We build low-voltage switchboards and need a busbar current transformer, 2500/5 A, to feed the energy meter on each incoming phase.
The main bars pass through its window.

1. Rating: 2500 A to 5 A at 50 Hz, class 1 at 25 VA to IEC 61869-2. The meter must be protected in a fault: security factor no higher than 5 at rated burden.
2. Insulation: highest system voltage 720 V, tested at 3 kV for one minute.
3. Bars: upright, from one bar 100 x 10 mm to a pack 125 mm high and 30 mm thick. The next phase is at 185 mm centres.
4. Temperature: bars up to 105 °C, indoor air up to 40 °C.
5. Fault: 60 kA for one second.
6. Mounting: there is nothing to fix it to except the bars. It must not shift when a fitter pulls the cables with 100 N.
7. Fitting: it goes in while the board is being built, dead, with the bars still open at one end. Ordinary hand tools only.
8. Room on the thickest pack, everything included: 190 mm high, 135 mm wide, 95 mm along the bar.
9. Mass: no more than 1.2 kg.
10. Meter cables: 2.5 to 6 mm² with M4 ring lugs to DIN 46234, tightened to 1.2 N m. Some boards bring them from above, others from the side.
11. Terminals: safe from a 12 mm finger, and closed with a wire seal. An inspector must see the connections without breaking the seal.
12. Volume: 20,000 a year. This is a mid-priced product; cost matters, but not ahead of accuracy.
13. Maker: an instrument transformer firm with coil winding, impregnation, resin casting, assembly and electrical test. Its suppliers cover magnetic cores, plastics moulding, sheet metal, castings, turned and cold-formed parts, rubber and foam, plating, cable assemblies and standard fasteners.

The designer's answer:

## What the rating asks of core and copper

One bar through the window is one turn, so 2500/5 A needs 500 secondary turns. At 25 VA the meter circuit takes 25/5 = 5 V. The winding's own resistance adds to that, so core and copper must be sized together.

Class 1 allows a 1% ratio error, which is 25 ampere-turns out of 2500. Round a 390 mm core that is 25/0.39 = 64 A/m. The next phase, at 185 mm, makes a field of 2500/(2π x 0.185) = 2,150 A/m at our window. That disturbance needs an answer of its own.

## Four choices that set the layout

| Choice | Alternative | Why it loses |
|---|---|---|
| Closed core, slid over the bar | Split core that opens | Two joints of 0.05 mm take 0.92 T/µ0 x 0.1 mm/√2 = 52 ampere-turns, 2% of the primary. Most of it is phase error, about 65 minutes where class 1 allows 60. The bars are open during building, so nothing is gained. |
| Two half-ring windings of 500 turns, in parallel | One 500-turn winding round the ring | The neighbour's flux runs opposite ways in the two legs. In one series winding those voltages cancel and nothing opposes the flux. Parallel halves carry a circulating current that does. |
| Dry coil on foam in a closed case | Case filled with resin | About 250 cm³ of resin at 1.5 g/cm³ adds nearly 0.4 kg and takes the product past 1.2 kg. |
| Clamp screws from both sides | Screws from one side | A 10 mm bar at 105 °C would lie against the window wall, with the coil 3.5 mm behind it. Opposed screws keep 14 mm of air on each side, and 4 mm with the 30 mm pack. |

## A thin, deep core

The core is eleven layers of 0.27 mm grain-oriented strip, 25 mm wide: 11 x 0.27 x 25 = 74 mm² of steel.

Each half winding has 500 turns of 0.95 mm wire, about 67.5 mm a turn. At 83 °C its resistance is 33.75 m x 0.0215/0.709 = 1.02 Ω, or 0.51 Ω for the two in parallel. The winding therefore drops 2.6 V, and the flux density is 7.6/(4.44 x 50 x 500 x 74e-6) = 0.92 T. Along its rolling direction the strip needs well under 64 A/m there; ordinary non-oriented sheet needs about that much or more.

The section is 3.1 x 25 mm so that the legs above and below the window stay low. Wall 2.2, gap 0.8, coil 10.5, gap 0.8 and wall 2.2 make 16.5 mm, which gives a case 127 + 2 x 16.5 = 160 mm high. A square core would shorten each turn by about a third but add 11 mm of height. I pay for the low case in copper.

Current density is 5/1.42 = 3.5 A/mm² and copper loss about 5² x 0.51 = 13 W. At 105 °C, the worst I estimate, 7% more resistance makes that 14 W and 0.94 T. Three layers need 500 x 1.02/3 = 170 mm of each half ring; the inner side offers about 180 mm.

## Gripping bars from 10 to 30 mm

Ten M4 x 40 screws lie along the front and rear faces. On each face three oppose two, staggered to leave the middle of one side to the terminals. The caps open to 31 mm, and stop 4.4 mm apart if they are run in without a bar. The front and rear rows are 56 mm apart and stop the case tilting.

At 300 N a screw, three give 900 N, so the opposing two carry 450 N each. That takes roughly 0.2 x 450 N x 4 mm = 0.36 N m. With friction of 0.15, four rows hold 4 x 900 x 0.15 = 540 N against the 100 N pull. The margin is for plastic that relaxes, because the clamp has no spring.

Each nut sits in a slot that stops it turning and pushes outward on a bridge moulded into the shell. A plastic cap keeps the steel screw off the live bar.

## One shape for both halves of the case

The seam lies 2 mm behind the middle on one side and 2 mm in front on the other. A shell therefore mates with the same shape turned about the upright axis, and one tool with changed inserts makes both. The seam is lapped by 1.2 mm, so there is no straight gap from bar to coil.

Four 2.5 x 10 mm screws close the corners, two from each face, with 4.2 mm of thread. Eight foam pads hold the coil, and saddles and walls stop it within 0.8 mm in a knock.

## Terminals that can be reached, seen and sealed

There are two linked pairs of studs, one on top and one at the side, so cables can come from either direction. Each stud has a square collar in a pocket that has to take the 1.2 N m. Its first nut tightens on a metal shoulder.

The studs stand on 4.5 mm towers, which lengthen the path to the bar and locate the cover. Clear covers have hoods that open backward over the case's edge. The hood mouth is 8.4 mm deep, too narrow for a 12 mm finger. One captive screw holds each cover, and a wire through screw and cover seals it.

## Materials and processes at 20,000 a year

| Piece | Material | Process and what it asks |
|---|---|---|
| Shells | PA6-GF30 V0 | Injection moulded; 2.2 mm walls, 0.6° draft, side cores for the clamp holes |
| Core | Grain-oriented electrical steel | Strip wound, spot welded, annealed, epoxy coated; round corners |
| Winding | Enamelled copper | Ring shuttle, varnish, epoxy dip; an open eye for the shuttle |
| Pads | Silicone foam | Die cut; plain outline |
| Studs | Brass C260 | Cold headed, thread rolled; no undercut |
| Covers | Clear PC V0 | Injection moulded, screw hole tapped; hoods open along the pull |
| Sealing screws | PA6-GF30 V0 | Injection moulded; parted along the axis, for the waist and the wire hole |
| Tip caps | PA6-GF30 V0, CTI 600 | Injection moulded; parted at the mouth, grip ribs at the closed end so that the core pin draws out |

Polycarbonate shells would be less than half as stiff. I estimate that the window seam parts 0.4 to 0.7 mm under the clamps; in polycarbonate the worst case would leave the 1.2 mm lap.

Bought parts are the clamp and case screws, all nuts and washers, and the M3 standoffs that take the sealing screws.

## Order of assembly

1. Wind the coil, check its ratio, join the leads, varnish and dip.
2. Crimp and solder leads and links into the loose studs; stick on the pads.
3. Fit standoffs and studs to the empty front shell, then lay the coil in.
4. Close the rear shell and drive the case screws.
5. Drop in the clamp nuts, run in the screws, push on the caps.
6. Fit the terminal hardware, test insulation and accuracy, screw on the covers.

## Check against the brief

| Target | Verdict |
|---|---|
| 1. Class 1 at 25 VA | To be tested. Estimate with a phase as close as 110 mm: 1.04 T, -0.2%, 3 minutes |
| 1. Security factor 5 | To be tested. Five times rated current would need 4.6 T; the steel saturates near 2 T |
| 2. 720 V, 3 kV | To be tested. Estimated 9 mm clearance and 14 mm creepage from bar to terminals |
| 3. Bars | Met: window 38 x 127 mm, caps open to 31 mm and close past 10 mm |
| 4. Temperature | To be tested. Estimated winding rise is 65 K at worst, so 105 °C |
| 5. 60 kA, 1 s | Heating met: 120 A in 1.42 mm² warms the copper about 50 K, from 105 to 155 °C; IEC 60076-5 allows even a class A dry winding 180 °C. Forces to be tested |
| 6. 100 N pull | Not shown for relaxed clamps. Fresh, they give 540 N of grip. Pulled along the bar at the top studs, 73 mm out, the case sees 7 N m against about 20 N m of friction, so over a third of the clamp force must last. What the plastic keeps at 105 °C has to be worked out and tested |
| 7. Fitting | Slides on, screwdriver and spanner, but between phases an offset screwdriver: met only if the buyer counts that as ordinary |
| 8. Room | Met: 169.5 mm high, 120 mm over the screw heads on a 30 mm pack, 84 mm deep |
| 9. 1.2 kg | Met: core 0.22 kg, copper 0.43 kg, total about 1.0 kg |
| 10. Lugs | Open: they must be bent back 60 to 75° or the cover will not close. The buyer must agree to that, or the hoods must be enlarged. Torque to be tested: the collar's pocket has 1.3 mm walls in the tower |
| 11. Finger, seal, view | Finger and view met. Seal not met until the case screws' wells get sealable plugs; the plastic sealing screw is to be tested |
| 12. Cost | Not costed; piece prices and tooling at 20,000 a year must be worked out before release |

Weak spots still open, with the buyer's answers not in yet:

- The case legs bow about 0.5 mm under full clamp load, by estimate, and the clamps need retightening. They must get springs, or the buyer must agree to an interval.
- The clamp screws are driven from the sides. Between phases about 65 mm is left on the thickest pack, so it takes an offset screwdriver.
- The case screws are not sealed, so the leads can be reached without breaking a cover's seal. Their wells need sealable plugs. The hoods do not keep water out.
- With almost no burden the security factor rises to about six. The buyer must say whether the meter bears that: at 60 kA the short peaks that get through come to roughly 55 A r.m.s. for a second.
## Shock from screws near the bar and from an open secondary

- The sealing screw can be touched and has only about 5.7 mm clearance to the bar when the case rests on the tallest pack, where touchable metal needs at least 8 mm. It is therefore moulded in glass-filled polyamide, and the sealing wire, which leaves its neck about 7 mm from the bar, must be plastic-covered and closed with a plastic seal; neither is in the model yet. The screw is weaker than in steel, so its hold on the sealed cover has to be tested.
- The clamp screws can be touched too. For pollution degree 3 and plastic of CTI 600, IEC 60664-1 asks for 8 mm of creepage at 630 V and 10 mm at 800 V, so 9.06 mm at 720 V, and twice that, 18.1 mm, to touchable metal. A 7.5 mm cap would fall 10.6 mm short, so the caps are 18.5 mm long. They back into nests 14 mm deep, and the nut slots lie outside the nests.
- An open secondary gives dangerous voltage, so it must be shorted before the meter is removed. That takes a shorting test block in the meter cables, outside the sealed covers but with a seal of its own, at the cost of one more part in the board.

The test block belongs to the board, which must not go live without it. The buyer has yet to confirm that it will be fitted.

design.py (build123d, millimetres) builds the pieces and their assembly, and ends with product, the parts list, where each made piece names the folder of its shop programs. Its other words: bodies: what moves as one, the first standing still; joins: how the copies of a body hold; joints: a tree, each at 0 in the pose drawn; after: joints that move first; stops: copies that meet at the end of a range; order: each copy with the way it comes from, and how far; show: about six seconds of the product at work; stands: false if it is held, hung or bolted down; mounted: what a wall, door or bench holds; comes_out: pulls right out; in_place: wound, tied or threaded where it sits; yearly: how many are made in a year; spec: the ratings, loads, sizes and flows of such a product; tools: tool points with their payload; harnesses: wires and cables with their ends, holds and runs, cut to length.

FILE: design.py
"""Busbar current transformer, 2500/5 A, 25 VA."""
from math import radians, tan

from build123d import *


# Shells: z runs from the middle of the seam to the face.
WIDTH, HEIGHT, FACE, CORNER_R = 100, 160, 24, 4.5
WINDOW_W, WINDOW_H = 38, 127  # CT window for bars up to 125 wide, in a pack up to 30 thick
WINDOW_R = 1.5  # the clamps' load passes round the window's corners
WALL, DRAFT, EDGE_R = 2.2, 0.6, 0.5
SLOPE = tan(radians(DRAFT))
STEP, LAP, LAP_PLAY = 2, 1.2, 0.2  # the seam lies a step behind the middle on the left, and before it on the right
HOLES_X, HOLES_Y, WELL_D, WELL_FLOOR_D = 89, 150, 5.6, 5.1
BOSS_D, SEAT_Z, CLEAR_D, PILOT_Z, PILOT_D = 7.6, 2.2, 2.8, 6.2, 2.1
MARK_L, MARK_W, MARK_DEEP, MARK_OFF, MARK_OUT = 10.5, 1.5, 0.4, 10.3, 1  # shallow recesses, placed from the corner holes
FIELDS = ((9, (0, -54.5), (68, 0, 2, 1)),  # round fields for the polarity marks: diameter, middle, pattern
          (5.5, (0, 71), (43, 6.5, 2, 2)),
          (5.5, (28, 0), (8, 20, 2, 2)))
RIB_T, RIB_H, RIB_PLAY, RIB_Y = 1.7, 11, 0.5, (64.5, 22, -22, -64.5)  # the end saddles brace the window's corners

# Bar clamps: x runs outward from the window's middle.
LONG_ROW, SHORT_ROW = (35, 0, -35), (23.5, -23.5)
GUIDE_W, GUIDE_H, GUIDE_IN, GUIDE_OUT, RAMP = 11, 7.8, 20, 49, 5
CHANNEL_W, CHANNEL_IN, NOTCH_W, NOTCH_L = 7.5, 44.7, 5, 2.2
NEST_D, NEST_L = 7.2, 14  # the caps back into the guides and open to 31
SLOT_X, SLOT_L, SLOT_W = 37.8, 3.4, 7.2  # for a nut ISO 4032 M4
AXIS_H, M4_CLEAR, M3_CLEAR = 4.1, 4.3, 3.2
CLAMP_L, CLAMP_HEAD_D, CLAMP_HEAD_H = 40, 7, 2.6  # about 0.25 N m gives 300 N on the bar
CAP_D, CAP_L, CAP_END, CAP_X = 6.8, 18.5, 2.5, 3  # the length is the creepage from the bar to a screw that can be touched
CAP_BORE, CAP_GRIP, CAP_RIB, CAP_RIB_L = 4.1, 3.75, 0.8, 5  # pushed on: the thread's crests bite into three crush ribs
HEAD_X = CAP_X + CAP_END + CLAMP_L

# Standard parts
M4, M4_PITCH, M4_AF, NUT_H = 4, 0.7, 7, 3.2
M3, M3_PITCH, M3_AF, M3_NUT_H = 3, 0.5, 5.5, 2.4
CROWN, RECESS_L, RECESS_W, RECESS_DEEP, POINT_D, POINT_DEEP = 0.6, 0.55, 0.13, 0.65, 0.4, 1  # a pan head's top and cross recess, as parts of its sizes
CASE_SCREW = (2.5, 10, 4.8, 2.1)  # thread, length, head across and high
WASHER_D, WASHER_T = 9, 0.8
SPRING_BORE, SPRING_D, SPRING_T, SPRING_GAP = 4.1, 7.6, 0.9, 0.25  # pressed flat from 1.8
PILLAR_H, PILLAR_STUD, PILLAR_DEEP, PILLAR_RELIEF = 6, 6, 4.5, 0.75

# Terminals: y runs outward over the case's edge, z from the plinth's top.
PLINTH_L, PLINTH_W, PLINTH_H = 33.5, 13, 5
TOWER_W, TOWER_H = 9.8, 4.5  # under each stud: they locate the cover and give 9 mm of clearance and 14 of creepage to the bar
COLLAR_W, COLLAR_H, COLLAR_R, POCKET_PLAY = 7, 2.6, 0.6, 0.2
SHOULDER_D, SHOULDER_PLAY, NIP = 5.5, 0.1, 0.05  # the nut tightens on the stud's shoulder and only nips the plastic
STUD_X, STUD_L, STUD_THREAD = 10, 13.5, 2.9  # M4 studs for ring lugs DIN 46234, bent 60 to 75 degrees back into the hoods
BARREL_D, BARREL_L, BARREL_BORE = 4.2, 4, 2.5  # crimp barrel for two wires of 1.5 mm2, or one doubled
COVER_H, COVER_WALL, SKIRT_PLAY = 18, 1.4, 0.3
CELL_W, CELL_WALL = 9.8, 1
HOOD_W, HOOD_R, HOOD_Y, HOOD_Z = 15.6, 12.4, 3.8, 5
EYE_X, EYE_L, EYE_T, EYE_H, SEAL_WIRE_D = -11, 4, 2.8, 3.4, 1.5
SEAL_L, SEAL_THREAD, NECK_D, NECK_H, SEAL_HEAD_D, SEAL_HEAD_H = 16, 5.5, 5.5, 2.8, 8, 2.4
SEAL_SHANK = 2.3  # waisted to slide inside the crests of the cover's thread

# Coil: every layer follows one rounded rectangle.
PATH_W, PATH_H, PATH_R = 60, (HEIGHT + WINDOW_H) / 2, 10
STRIP_T, CORE_T, CORE_W = 0.27, 3.1, 25  # eleven layers stacked to 0.96, 0.92 T at 25 VA
TURNS, HALVES, WIRE_D = 500, 2, 0.95  # 500 turns on the left half and 500 on the right, in parallel, cancel the next phase's field
BUILD = 3.2  # three layers of wire, 1.02 over the enamel, with film between them
CORE_COAT = 0.2  # epoxy
COIL_COAT = 0.3
WOUND = CORE_COAT + BUILD
COATED = WOUND + COIL_COAT
END_GAP, LEAD_Y, LEAD_Z = 2, 58, -8
PAD_W, PAD_L, PAD_T, PAD_R, PAD_Y = 10, 20, 8, 1, 38  # free size; coil and shell squeeze it by 30%
PAD_Z = (FACE - WALL + CORE_W / 2 + COATED - PAD_T) / 2

UP = (Align.CENTER, Align.CENTER, Align.MIN)
DOWN = (Align.CENTER, Align.CENTER, Align.MAX)
GUIDES = [Location((0, y, FACE), (0, 0, turn)) for row, turn in ((LONG_ROW, 180), (SHORT_ROW, 0)) for y in row]
PLINTH_TOP = FACE + PLINTH_H
PLINTHS = [Rot(Z=turn) * Pos(0, (size - PLINTH_W) / 2 - SLOPE * PLINTH_TOP, PLINTH_TOP) for size, turn in ((HEIGHT, 0), (WIDTH, -90))]


def drafted(length, width, z0, z1, radius=0, opens=False):
    """A block from z0 to z1 that has its sizes at z = 0 and narrows upward by the draft, or opens."""
    start, end = (z1, z0) if opens else (z0, z1)
    grow = SLOPE * (start if opens else -start)
    with BuildPart() as block:
        with BuildSketch(Plane.XY.offset(start)) as outline:
            Rectangle(length + 2 * grow, width + 2 * grow)
            if radius:
                fillet(outline.vertices(), radius + grow)
        extrude(amount=end - start, taper=DRAFT)
    return block.part


def frame(inset, z0, z1, opens=False):
    """The case's ring, inset from its outer and window faces."""
    with BuildPart() as ring:
        add(drafted(WIDTH - 2 * inset, HEIGHT - 2 * inset, z0, z1, CORNER_R - inset, opens))
        add(drafted(WINDOW_W + 2 * inset, WINDOW_H + 2 * inset, z0, z1, WINDOW_R + inset, not opens), mode=Mode.SUBTRACT)
    return ring.part


def loop(over):
    """The core's ring, grown all round its section."""
    with BuildPart() as ring:
        with BuildSketch():
            for side, mode in ((1, Mode.ADD), (-1, Mode.SUBTRACT)):
                out = side * (CORE_T / 2 + over)
                RectangleRounded(PATH_W + 2 * out, PATH_H + 2 * out, PATH_R + out, mode=mode)
        extrude(amount=CORE_W / 2 + over, both=True)
        if over:
            fillet(ring.edges().filter_by(Plane.XY), over)
    return ring.part


def guide():
    """A channel for the screw's head, a nut slot between two bridges, and a nest for the cap."""
    with BuildPart() as block:
        with Locations(((GUIDE_IN + GUIDE_OUT) / 2, 0)):
            add(drafted(GUIDE_OUT - GUIDE_IN, GUIDE_W, 0, GUIDE_H))
        with BuildSketch(Plane.XZ):
            Polygon((GUIDE_OUT, EDGE_R), (GUIDE_OUT, GUIDE_H), (GUIDE_OUT - RAMP, GUIDE_H), align=None)
        extrude(amount=GUIDE_W, both=True, mode=Mode.SUBTRACT)
        for x, length, width in ((GUIDE_OUT, 2 * (GUIDE_OUT - CHANNEL_IN), CHANNEL_W), (CHANNEL_IN, 2 * NOTCH_L, NOTCH_W),
                                 (SLOT_X, SLOT_L, SLOT_W), (GUIDE_IN, 2 * NEST_L, NOTCH_W)):
            with Locations((x, 0)):
                add(drafted(length, width, 0, GUIDE_H, opens=True), mode=Mode.SUBTRACT)
        with Locations((SLOT_X, 0, AXIS_H)):
            Cylinder(M4_CLEAR / 2, CHANNEL_IN - GUIDE_IN, rotation=(0, 90, 0), mode=Mode.SUBTRACT)
        with Locations((GUIDE_IN, 0, AXIS_H)):
            Cylinder(NEST_D / 2, 2 * NEST_L, rotation=(0, 90, 0), mode=Mode.SUBTRACT)
    return block.part


def half_case(tower_h, jog):
    with BuildPart() as seam:  # the outer lip stands on the left and the inner on the right; the inner steps over at jog, so the step is lapped too
        with Locations((-LAP_PLAY / 2, 0)):
            Box(WIDTH, 2 * HEIGHT, 2 * STEP, align=(Align.MIN, Align.CENTER, Align.CENTER))
        lip, rebate, step = (WALL + LAP_PLAY) / 2, (WALL - LAP_PLAY) / 2, Plane.YZ.offset(jog - LAP_PLAY / 2)
        add([frame(lip, STEP - LAP, STEP, opens=True), frame(lip, LAP - STEP, STEP - LAP, opens=True).split(step, Keep.BOTTOM)], mode=Mode.SUBTRACT)
        add([frame(rebate, -STEP, LAP - STEP), frame(rebate, LAP - STEP, STEP - LAP).split(step)])
    with BuildPart() as ribs:  # saddles back the window's walls, centre the coil and stop it in a knock
        with Locations(*[(0, y, FACE) for y in RIB_Y]):
            add(drafted(PATH_W + CORE_T + 2 * (COATED + RIB_PLAY + RIB_T), RIB_T, -RIB_H, 0, opens=True))
        add(loop(COATED + RIB_PLAY), mode=Mode.SUBTRACT)
    with BuildPart() as trough:
        add(frame(WALL, -STEP, FACE - WALL))
        fillet(trough.edges().group_by(Axis.Z)[-1], EDGE_R)
        with BuildSketch(Plane.XY.offset(-STEP)):  # corner bosses
            with GridLocations(HOLES_X + WALL, HOLES_Y + WALL, 2, 2):
                RectangleRounded(BOSS_D + WALL, BOSS_D + WALL, BOSS_D / 2)
        extrude(amount=FACE, taper=-DRAFT, mode=Mode.SUBTRACT)
        add(ribs.part, mode=Mode.SUBTRACT)
    with BuildPart() as shell:
        add(frame(0, -STEP, FACE))
        fillet(shell.edges().group_by(Axis.Z)[-1], EDGE_R)
        with Locations(*PLINTHS):
            add(drafted(PLINTH_L, PLINTH_W, -PLINTH_H - WALL, 0))
        add([trough.part, seam.part], mode=Mode.SUBTRACT)
        with Locations(*PLINTHS), Locations((0, 0, -WALL)):  # pockets keep the nut and the collars from turning
            add(drafted(M3_AF + POCKET_PLAY, COLLAR_W + POCKET_PLAY, -PLINTH_H, 0, EDGE_R), mode=Mode.SUBTRACT)
        with Locations(*PLINTHS), GridLocations(2 * STUD_X, 0, 2, 1):
            if tower_h:
                add(drafted(TOWER_W, TOWER_W, 0, tower_h, 3 * EDGE_R))
            with Locations((0, 0, tower_h - WALL)):
                add(drafted(COLLAR_W + POCKET_PLAY, COLLAR_W + POCKET_PLAY, -PLINTH_H - tower_h, 0, EDGE_R), mode=Mode.SUBTRACT)
        with Locations(*GUIDES):
            add(guide())
        for side, floor, bore in ((-1, SEAT_Z, CLEAR_D), (1, PILOT_Z, PILOT_D)):  # two case screws go in from each face
            with Locations((side * HOLES_X / 2, 0, floor)), GridLocations(0, HOLES_Y, 1, 2):
                Cone(WELL_FLOOR_D / 2, WELL_D / 2, FACE - floor, align=UP, mode=Mode.SUBTRACT)
                Hole(bore / 2)
        with BuildSketch(Plane.XY.offset(FACE)):
            with GridLocations(HOLES_X + 2 * MARK_OUT, HOLES_Y - 2 * MARK_OFF, 2, 2):
                Rectangle(MARK_W, MARK_L)
            with Locations((0, -HOLES_Y / 2 - MARK_OUT)), GridLocations(HOLES_X - 2 * MARK_OFF, 0, 2, 1):
                Rectangle(MARK_L, MARK_W)
            for across, middle, grid in FIELDS:
                with Locations(middle), GridLocations(*grid):
                    Circle(across / 2)
        extrude(amount=-MARK_DEEP, mode=Mode.SUBTRACT)
    return shell.part


def make_front_shell():
    with BuildPart() as shell:
        add(half_case(TOWER_H, LAP))
        with Locations(*PLINTHS):
            Hole(M3_CLEAR / 2, PLINTH_H)
            with Locations((0, 0, TOWER_H)), GridLocations(2 * STUD_X, 0, 2, 1):
                Hole((SHOULDER_D + SHOULDER_PLAY) / 2, PLINTH_H)
    return shell.part


def make_rear_shell():
    return half_case(0, -LAP)  # its plinths are blank


def cover_form(inset):
    """The cover's box and its two domed cable hoods, inset from the outside."""
    radius = HOOD_R - inset
    with BuildPart() as hood:
        with BuildSketch(Plane.XZ.offset(-HOOD_Y)):
            Polygon((0, -PLINTH_H), (radius + SLOPE * (HOOD_Z + PLINTH_H), -PLINTH_H), (radius, HOOD_Z), (0, HOOD_Z), align=None)
            with BuildLine():
                dome = CenterArc((0, HOOD_Z), radius, 0, 90)
                Polyline(dome @ 1, (0, HOOD_Z), dome @ 0)
            make_face()
        revolve(axis=Axis((0, HOOD_Y, 0), (0, 0, 1)), revolution_arc=180)
        add(drafted(HOOD_W - 2 * inset, 4 * HOOD_R, -PLINTH_H, COVER_H), mode=Mode.INTERSECT)
    with BuildPart() as form:
        add(drafted(PLINTH_L - 2 * inset, PLINTH_W - 2 * inset, -PLINTH_H, COVER_H - inset))
        fillet(form.edges().group_by(Axis.Z)[-1], EDGE_R)
        with GridLocations(PLINTH_L - HOOD_W, 0, 2, 1):
            add(hood.part)
    return form.part


def make_cover(hole=M3):
    with BuildPart() as cover:
        add(cover_form(0))
        add(cover_form(COVER_WALL), mode=Mode.SUBTRACT)
        Box(2 * PLINTH_L, PLINTH_W + 2 * SKIRT_PLAY, PLINTH_H, align=DOWN, mode=Mode.SUBTRACT)  # the hoods reach down beside the plinth
        add(drafted(CELL_W, PLINTH_W - 2 * (COVER_WALL - CELL_WALL), 0, COVER_H - COVER_WALL / 2, opens=True))  # a cell walls pillar and screw off from the terminals
        add(drafted(CELL_W - 2 * CELL_WALL, PLINTH_W - 2 * COVER_WALL, 0, COVER_H - COVER_WALL, EDGE_R), mode=Mode.SUBTRACT)
        Hole(hole / 2)  # the screw's threaded tip is wound through this thread, and keeps the screw captive
        with Locations((EYE_X, 0, COVER_H)):  # eye for the sealing wire
            add(drafted(EYE_L, EYE_T, 0, EYE_H))
            with Locations((0, 0, NECK_H / 2)):
                Cylinder(SEAL_WIRE_D / 2, EYE_T, rotation=(90, 0, 0), mode=Mode.SUBTRACT)
    return cover.part


def make_tip_cap():
    with BuildPart() as cap:
        Cone(CAP_D / 2, CAP_D / 2 - SLOPE * CAP_L, CAP_L, align=UP)
        fillet(cap.edges().sort_by(Axis.Z)[-1], EDGE_R)
        with Locations(Rot(X=180)):
            Hole(CAP_BORE / 2, CAP_L - CAP_END)
        with Locations((0, 0, CAP_L - CAP_END - CAP_RIB_L)), PolarLocations((CAP_GRIP + CAP_RIB) / 2, 3):
            Cylinder(CAP_RIB / 2, CAP_RIB_L, align=UP)
    return cap.part


def make_core():
    return loop(0)


def make_winding():
    with BuildPart() as winding:
        add(loop(WOUND))
        add(loop(CORE_COAT), mode=Mode.SUBTRACT)
        with Locations((0, 0, -CORE_W / 2)):  # the halves' starts come out at the top, and their finishes at the bottom
            Box(END_GAP, HEIGHT, CORE_W, align=DOWN, mode=Mode.SUBTRACT)
    return winding.part


def make_pad():
    with BuildPart() as pad:
        with BuildSketch():
            RectangleRounded(PAD_W, PAD_L, PAD_R)
        extrude(amount=PAD_T)
    return pad.part


def hexagon(flats, height):
    with BuildPart() as body:
        Cylinder(0.59 * flats, height, align=UP)
        chamfer(body.edges().filter_by(GeomType.CIRCLE), 0.08 * flats)
        with BuildSketch():
            RegularPolygon(flats / 2, 6, major_radius=False)
        extrude(amount=height, mode=Mode.INTERSECT)
    return body.part


def make_terminal_stud():
    with BuildPart() as stud:
        with BuildSketch():
            RectangleRounded(COLLAR_W, COLLAR_W, COLLAR_R)  # takes the spanner's 1.2 N m
        extrude(amount=-COLLAR_H)
        with Locations((0, 0, -COLLAR_H)):
            Cylinder(BARREL_D / 2, BARREL_L, align=DOWN)
            Cylinder(BARREL_BORE / 2, BARREL_L, align=DOWN, mode=Mode.SUBTRACT)
        Cylinder(SHOULDER_D / 2, WALL - NIP, align=UP)
        Cylinder(M4 / 2, STUD_L, align=UP)
        chamfer(stud.edges().sort_by(Axis.Z)[-1], M4_PITCH / 2)
    return stud.part


def make_screw(d, length, head_d, head_h, neck=0):
    """A pan head screw with a cross recess."""
    with BuildPart() as screw:
        with BuildSketch(Plane.XZ):
            with BuildLine():
                crown, rim = (CROWN * head_d / 2, neck + head_h), (head_d / 2, neck + head_h / 2)
                Polyline(crown, (0, neck + head_h), (0, -length), (0.4 * d, -length), (d / 2, 0.1 * d - length), (d / 2, neck), (head_d / 2, neck), rim)
                RadiusArc(crown, rim, head_h)
            make_face()
        revolve()
        with BuildSketch(Plane.XY.offset(neck + head_h)):
            for turn in (0, 90):
                Rectangle(RECESS_L * head_d, RECESS_W * head_d, rotation=turn)
        extrude(amount=-RECESS_DEEP * head_h, mode=Mode.SUBTRACT)
        with Locations((0, 0, neck + head_h)):  # seat for the driver's point
            Cone(RECESS_W * head_d / 2, POINT_D * head_d / 2, POINT_DEEP * head_h, align=DOWN, mode=Mode.SUBTRACT)
    return screw.part


def make_sealing_screw():
    with BuildPart() as screw:
        add(make_screw(M3, SEAL_L, SEAL_HEAD_D, SEAL_HEAD_H, NECK_H))
        Cylinder(NECK_D / 2, NECK_H, align=UP)
        Cylinder(M3 / 2, SEAL_L - SEAL_THREAD, align=DOWN, mode=Mode.SUBTRACT)
        Cylinder(SEAL_SHANK / 2, SEAL_L - SEAL_THREAD, align=DOWN)
        with Locations((0, 0, NECK_H / 2)):  # hole for the sealing wire
            Cylinder(SEAL_WIRE_D / 2, SEAL_HEAD_D, rotation=(90, 0, 0), mode=Mode.SUBTRACT)
    return screw.part


def make_nut(d, flats, height):
    with BuildPart() as nut:
        add(hexagon(flats, height))
        Hole(d / 2)
    return nut.part


def make_pillar():
    with BuildPart() as pillar:
        add(hexagon(M3_AF, PILLAR_H), rotation=(0, 0, 30))
        with Locations((0, 0, PILLAR_H)):
            Hole(M3 / 2, PILLAR_DEEP)
        Cylinder(M3 / 2 - 0.65 * M3_PITCH, PILLAR_RELIEF, align=DOWN)
        with Locations((0, 0, -PILLAR_RELIEF)):
            Cylinder(M3 / 2, PILLAR_STUD - PILLAR_RELIEF, align=DOWN)
        chamfer(pillar.edges().group_by(Axis.Z)[0], 0.6 * M3_PITCH)
    return pillar.part


def make_washer(bore, outside, thickness, gap=0):
    with BuildPart() as washer:
        Cylinder(outside / 2, thickness, align=UP)
        Hole(bore / 2)
        if gap:
            with Locations((outside / 2, 0, thickness / 2)):
                Box(outside, gap, outside, rotation=(30, 0, 0), mode=Mode.SUBTRACT)
    return washer.part


# Places in the product
FRONT = Location((0, 0, HEIGHT / 2), (90, 0, 0))
REAR = Rot(Z=180) * FRONT
SIDES = (FRONT, REAR)
CLAMPS = [side * place * Location((0, 0, AXIS_H), (0, 90, 0)) for side in SIDES for place in GUIDES]  # z points to the screw's head
TERMINALS = [FRONT * place for place in PLINTHS]
STUDS = [place * Pos(x, 0, TOWER_H) for place in TERMINALS for x in (-STUD_X, STUD_X)]  # S1, S2 on top; S1, S2 at the side

if __name__ == "__main__":
    pad, stud, cover, cap = make_pad(), make_terminal_stud(), make_cover(), make_tip_cap()
    nut, pillar_nut = make_nut(M4, M4_AF, NUT_H), make_nut(M3, M3_AF, M3_NUT_H)
    washer, spring_washer = make_washer(M4_CLEAR, WASHER_D, WASHER_T), make_washer(SPRING_BORE, SPRING_D, SPRING_T, SPRING_GAP)
    clamp_screw, case_screw = make_screw(M4, CLAMP_L, CLAMP_HEAD_D, CLAMP_HEAD_H), make_screw(*CASE_SCREW)
    pillar, sealing_screw = make_pillar(), make_sealing_screw()
    assembly = Compound(children=[
        FRONT * make_front_shell(),  # Front shell-1
        REAR * make_rear_shell(),  # Rear shell-1
        *[side * Pos(-HOLES_X / 2, y * HOLES_Y / 2, SEAT_Z) * case_screw for side in SIDES for y in (1, -1)],  # Case screw
        FRONT * make_core(),  # Core-1
        FRONT * make_winding(),  # Winding-1
        *[side * Pos(x * PATH_W / 2, y * PAD_Y, PAD_Z) * pad for side in SIDES for x in (1, -1) for y in (1, -1)],  # Pad
        *[place * Pos(Z=NIP - WALL) * stud for place in STUDS],  # Terminal stud
        *[place * Pos(Z=z) * washer for z in (0, WASHER_T + NUT_H) for place in STUDS],  # Washer
        *[place * Pos(Z=WASHER_T) * nut for place in STUDS],  # Stud nut
        *[place * Pos(Z=NUT_H + 2 * WASHER_T) * spring_washer for place in STUDS],  # Spring washer
        *[place * Pos(Z=NUT_H + 2 * WASHER_T + SPRING_T) * nut for place in STUDS],  # Terminal nut
        *[place * pillar for place in TERMINALS],  # Pillar
        *[place * Location((0, 0, -WALL - M3_NUT_H), (0, 0, 90)) * pillar_nut for place in TERMINALS],  # Pillar nut
        *[place * cover for place in TERMINALS],  # Cover
        *[place * Pos(Z=COVER_H) * sealing_screw for place in TERMINALS],  # Sealing screw
        *[place * Pos(Z=SLOT_X + SLOT_L / 2 - NUT_H) * nut for place in CLAMPS],  # Clamp nut
        *[place * Pos(Z=HEAD_X) * clamp_screw for place in CLAMPS],  # Clamp screw
        *[place * Location((0, 0, CAP_X + CAP_L), (180, 0, 0)) * cap for place in CLAMPS],  # Tip cap
    ])


def copies(name, first, last):
    return [f"{name}-{n}" for n in range(first, last + 1)]


def point(place, x=0, y=0, z=0):
    return list((place * Pos(x, y, z)).position)


def thread(male, d, pitch, z0, z1):
    return {"male": male, "d": d, "pitch": pitch, "from": [0, 0, z0], "to": [0, 0, z1]}


FORE, AFT = [0, -1, 0], [0, 1, 0]
RUN_IN = round((CHANNEL_IN - HEAD_X) / M4_PITCH * 360)
RUN_OUT = round((GUIDE_IN + NEST_L - CAP_X - CAP_L) / M4_PITCH * 360)
BAR_T, LIFT = 10, 22
ON_BAR = round((BAR_T / 2 - CAP_X) / M4_PITCH * 360)
UNDONE = LIFT / M3_PITCH * 360
BARREL_END = NIP - WALL - COLLAR_H - BARREL_L
COIL_X, LINK_Z = (PATH_W + CORE_T) / 2 + WOUND, CORE_W / 2 + COATED + 2
NUMBERED = list(enumerate(CLAMPS, 1))


def wiring(net, colour, side, top, end, lane, bight, across, lengths):
    """One end of the winding leads to a stud of the side pair, and a link goes on under the front face to the like stud on top."""
    ends = {name: {"on": f"Terminal stud-{n}", "by": "solder", "at": point(STUDS[n - 1], z=BARREL_END), "out": AFT}  # crimped first
            for name, n in (("side", side), ("top", top))}
    ends["coil"] = {"on": "Winding-1", "by": "lead", "at": point(FRONT, COIL_X, end * LEAD_Y, LEAD_Z), "out": [1, 0, -2 * end]}
    return {"name": net, "after": "Terminal stud-1", "ends": ends,
            "holds": {"floor": {"by": "tape", "on": "Front shell-1", "at": point(FRONT, lane, PAD_Y, FACE - WALL - 1.2), "along": [0, 0, 1]}},
            "runs": [["coil", lengths[0], "side"],
                     ["side", lengths[1], point(FRONT, *bight), "floor", lengths[2], *[point(FRONT, x, y, LINK_Z) for x, y in across], "top"]],
            "wires": [[net, a, b, f"1.5 mm2 PTFE {colour}", 5] for a, b in (("coil.1", "side.1"), ("side.1", "top.1"))]}


product = {
    "name": "Busbar current transformer 2500/5 A",
    "yearly": 20000,
    "pieces": {
        "Front shell": {"folder": "front_shell", "material": "PA6-GF30 V0", "finish": "#38383a plastic"},
        "Rear shell": {"folder": "rear_shell", "material": "PA6-GF30 V0", "finish": "#38383a plastic"},
        "Core": {"folder": "core", "material": "grain-oriented electrical steel", "finish": "steel"},
        "Winding": {"folder": "winding", "material": "copper winding", "finish": "copper"},
        "Pad": {"folder": "pad", "material": "foam", "finish": "grey foam"},  # silicone foam, for the coil's heat
        "Terminal stud": {"folder": "terminal_stud", "material": "brass C260", "finish": "brass", "threads": [thread(True, M4, M4_PITCH, STUD_THREAD, STUD_L)]},
        "Cover": {"folder": "cover", "material": "PC V0", "finish": "clear", "threads": [thread(False, M3, M3_PITCH, COVER_H, COVER_H - COVER_WALL)]},
        "Sealing screw": {"folder": "sealing_screw", "material": "PA6-GF30 V0", "finish": "#38383a plastic", "threads": [thread(True, M3, M3_PITCH, SEAL_THREAD - SEAL_L, -SEAL_L)]},
        "Tip cap": {"folder": "tip_cap", "material": "PA6-GF30 V0", "finish": "translucent white plastic"},  # uncoloured; it bears on a bar at 105 C
        "Case screw": {"bought": "TAPPING 2.5x10"},
        "Clamp screw": {"bought": "pan head screw M4 x 40, JIS B 1111", "material": "zinc steel", "finish": "zinc steel", "grams": 3.8,
                        "threads": [thread(True, M4, M4_PITCH, 0, -CLAMP_L)]},
        "Clamp nut": {"bought": "ISO4032 M4"},
        "Stud nut": {"bought": "ISO4032 M4", "material": "brass", "finish": "nickel"},
        "Terminal nut": {"bought": "ISO4032 M4", "material": "brass", "finish": "nickel"},
        "Washer": {"bought": "ISO7089 M4"},
        "Spring washer": {"bought": "spring lock washer M4, DIN 127 B, 4.1 x 7.6 x 0.9", "material": "zinc steel", "finish": "zinc steel", "grams": 0.19},
        "Pillar": {"bought": "male-female hexagon standoff M3 x 6 + 6, 5.5 across flats, brass", "material": "brass", "finish": "nickel", "grams": 1.4,
                   "threads": [thread(True, M3, M3_PITCH, -PILLAR_RELIEF, -PILLAR_STUD), thread(False, M3, M3_PITCH, PILLAR_H, PILLAR_H - PILLAR_DEEP)]},
        "Pillar nut": {"bought": "ISO4032 M3"},
    },
    "bodies": {
        "case": ["Front shell-1"],
        **{f"clamp {n}": [f"Clamp screw-{n}", f"Tip cap-{n}"] for n, _ in NUMBERED},
        **{f"cover {n}": [f"Cover-{n}"] for n in (1, 2)},
        **{f"seal {n}": [f"Sealing screw-{n}"] for n in (1, 2)},
    },
    "joins": [
        ["Winding-1", "Core-1", "glue"],  # varnish
        *[[name, "Winding-1", "glue"] for name in copies("Pad", 1, 8)],  # self-adhesive
        *[[f"Tip cap-{n}", f"Clamp screw-{n}", "press"] for n, _ in NUMBERED],
        *[[f"Pillar nut-{n}", f"Pillar-{n}", "glue"] for n in (1, 2)],  # thread lock, of a kind that spares PC
    ],
    "joints": [
        *[{"name": f"clamp {n}", "type": "screw", "on": "case", "moves": f"clamp {n}", "at": point(place, z=SLOT_X),
           "axis": list(place.z_axis.direction), "pitch": M4_PITCH, "range": [RUN_IN, RUN_OUT]} for n, place in NUMBERED],
        *[{"name": f"cover {n}", "type": "slide", "on": "case", "moves": f"cover {n}", "at": point(place), "axis": FORE,
           "range": [0, LIFT], "comes_out": True, "after": {f"seal {n}": UNDONE}} for n, place in enumerate(TERMINALS, 1)],
        *[{"name": f"seal {n}", "type": "screw", "on": "case", "moves": f"seal {n}", "at": point(place, z=PILLAR_H), "axis": FORE,
           "pitch": M3_PITCH, "range": [0, UNDONE], "comes_out": True} for n, place in enumerate(TERMINALS, 1)],  # free after 8 turns, then lifted with its cover
    ],
    "stops": [{"joint": f"clamp {n}", "at": end, "between": [f"{piece}-{n}", "Front shell-1" if n <= len(GUIDES) else "Rear shell-1"]}
              for n, _ in NUMBERED for end, piece in ((RUN_IN, "Clamp screw"), (RUN_OUT, "Tip cap"))],
    "order": [
        {"group": "coil", "steps": [
            {"put": ["Core-1"]},
            {"put": ["Winding-1"], "in_place": "wound"},
            {"put": copies("Pad", 1, 4), "from": FORE, "travel": 10},
            {"put": copies("Pad", 5, 8), "from": AFT, "travel": 10}]},
        {"put": ["Front shell-1"]},
        {"put": copies("Pillar nut", 1, 2), "from": AFT, "travel": 40},
        {"put": copies("Pillar", 1, 2), "from": FORE, "travel": 25},
        {"put": copies("Terminal stud", 1, 4), "from": AFT, "travel": 50},  # already crimped and soldered to their wires; the coil lies alongside
        {"put": copies("Washer", 1, 4), "from": FORE, "travel": 25},
        {"put": copies("Stud nut", 1, 4), "from": FORE, "travel": 25},
        {"put": ["@coil"], "from": AFT, "travel": 45},
        {"put": ["Rear shell-1"], "from": AFT, "travel": 30},
        {"put": copies("Case screw", 1, 2), "from": FORE, "travel": 40},
        {"put": copies("Case screw", 3, 4), "from": AFT, "travel": 40},
        {"put": copies("Clamp nut", 1, 5), "from": FORE, "travel": 15},
        {"put": copies("Clamp nut", 6, 10), "from": AFT, "travel": 15},
        *[{"put": [f"Clamp screw-{n}"], "from": list(place.z_axis.direction), "travel": 50} for n, place in NUMBERED],
        *[{"put": [f"Tip cap-{n}"], "path": [list(place.z_axis.direction * -CAP_L), [0, place.position.Y, 0]]}
          for n, place in NUMBERED],
        {"put": copies("Washer", 5, 8), "from": FORE, "travel": 30},
        *[{"put": copies(piece, 1, count), "from": FORE, "travel": 30}
          for piece, count in (("Spring washer", 4), ("Terminal nut", 4), ("Cover", 2), ("Sealing screw", 2))],
    ],
    "harnesses": [
        wiring("S1", "red", side=3, top=1, end=1, lane=41, bight=(41, 18, 13), across=[(39, 67), (8, 69)], lengths=(95, 38, 88)),
        wiring("S2", "black", side=4, top=2, end=-1, lane=45, bight=(46, 5, 10), across=[(40, 70), (18, 74)], lengths=(95, 60, 72)),
    ],
    "show": [
        {"move": {f"clamp {n}": RUN_OUT for n, _ in NUMBERED}, "seconds": 1.5},
        {"move": {f"clamp {n}": ON_BAR for n, _ in NUMBERED}, "seconds": 1.5},
        *[{"move": {f"{part} {n}": to for n in (1, 2) for part, to in (("seal", (lift + slack) / M3_PITCH * 360), ("cover", lift))}, "seconds": 0.8}
          for lift, slack in ((0, PILLAR_DEEP), (LIFT - PILLAR_DEEP, PILLAR_DEEP), (0, PILLAR_DEEP), (0, 0))],
    ],
    "stands": False,  # it hangs on the busbar
    "mounted": copies("Tip cap", 1, 10),  # they pinch the bar and hold by friction
    "spec": {
        "mates": [["Front shell-1", "CT window 125"], *[[name, "M4"] for name in copies("Terminal stud", 1, 4)]],
        "swap": {"pull": FORE, "grip": "Front shell-1", "release": "clamp 1", "live": False, "tools": True},  # all ten screws are slackened and the bar unbolted
        "volts": 720, "amps": 2500, "hz": 50, "ka": 60, "watts_lost": 12.6, "cooling": "AN", "ip": 20, "grams": 1000,
        "loads": [{"on": "Front shell-1", "newtons": newtons, "way": list(place.z_axis.direction), "at": point(place, z=SLOT_X + SLOT_L / 2)}
                  for place, newtons in ((CLAMPS[1], 300), (CLAMPS[3], 450))],  # a clamp nut on its bridge; two screws oppose three
    },
}
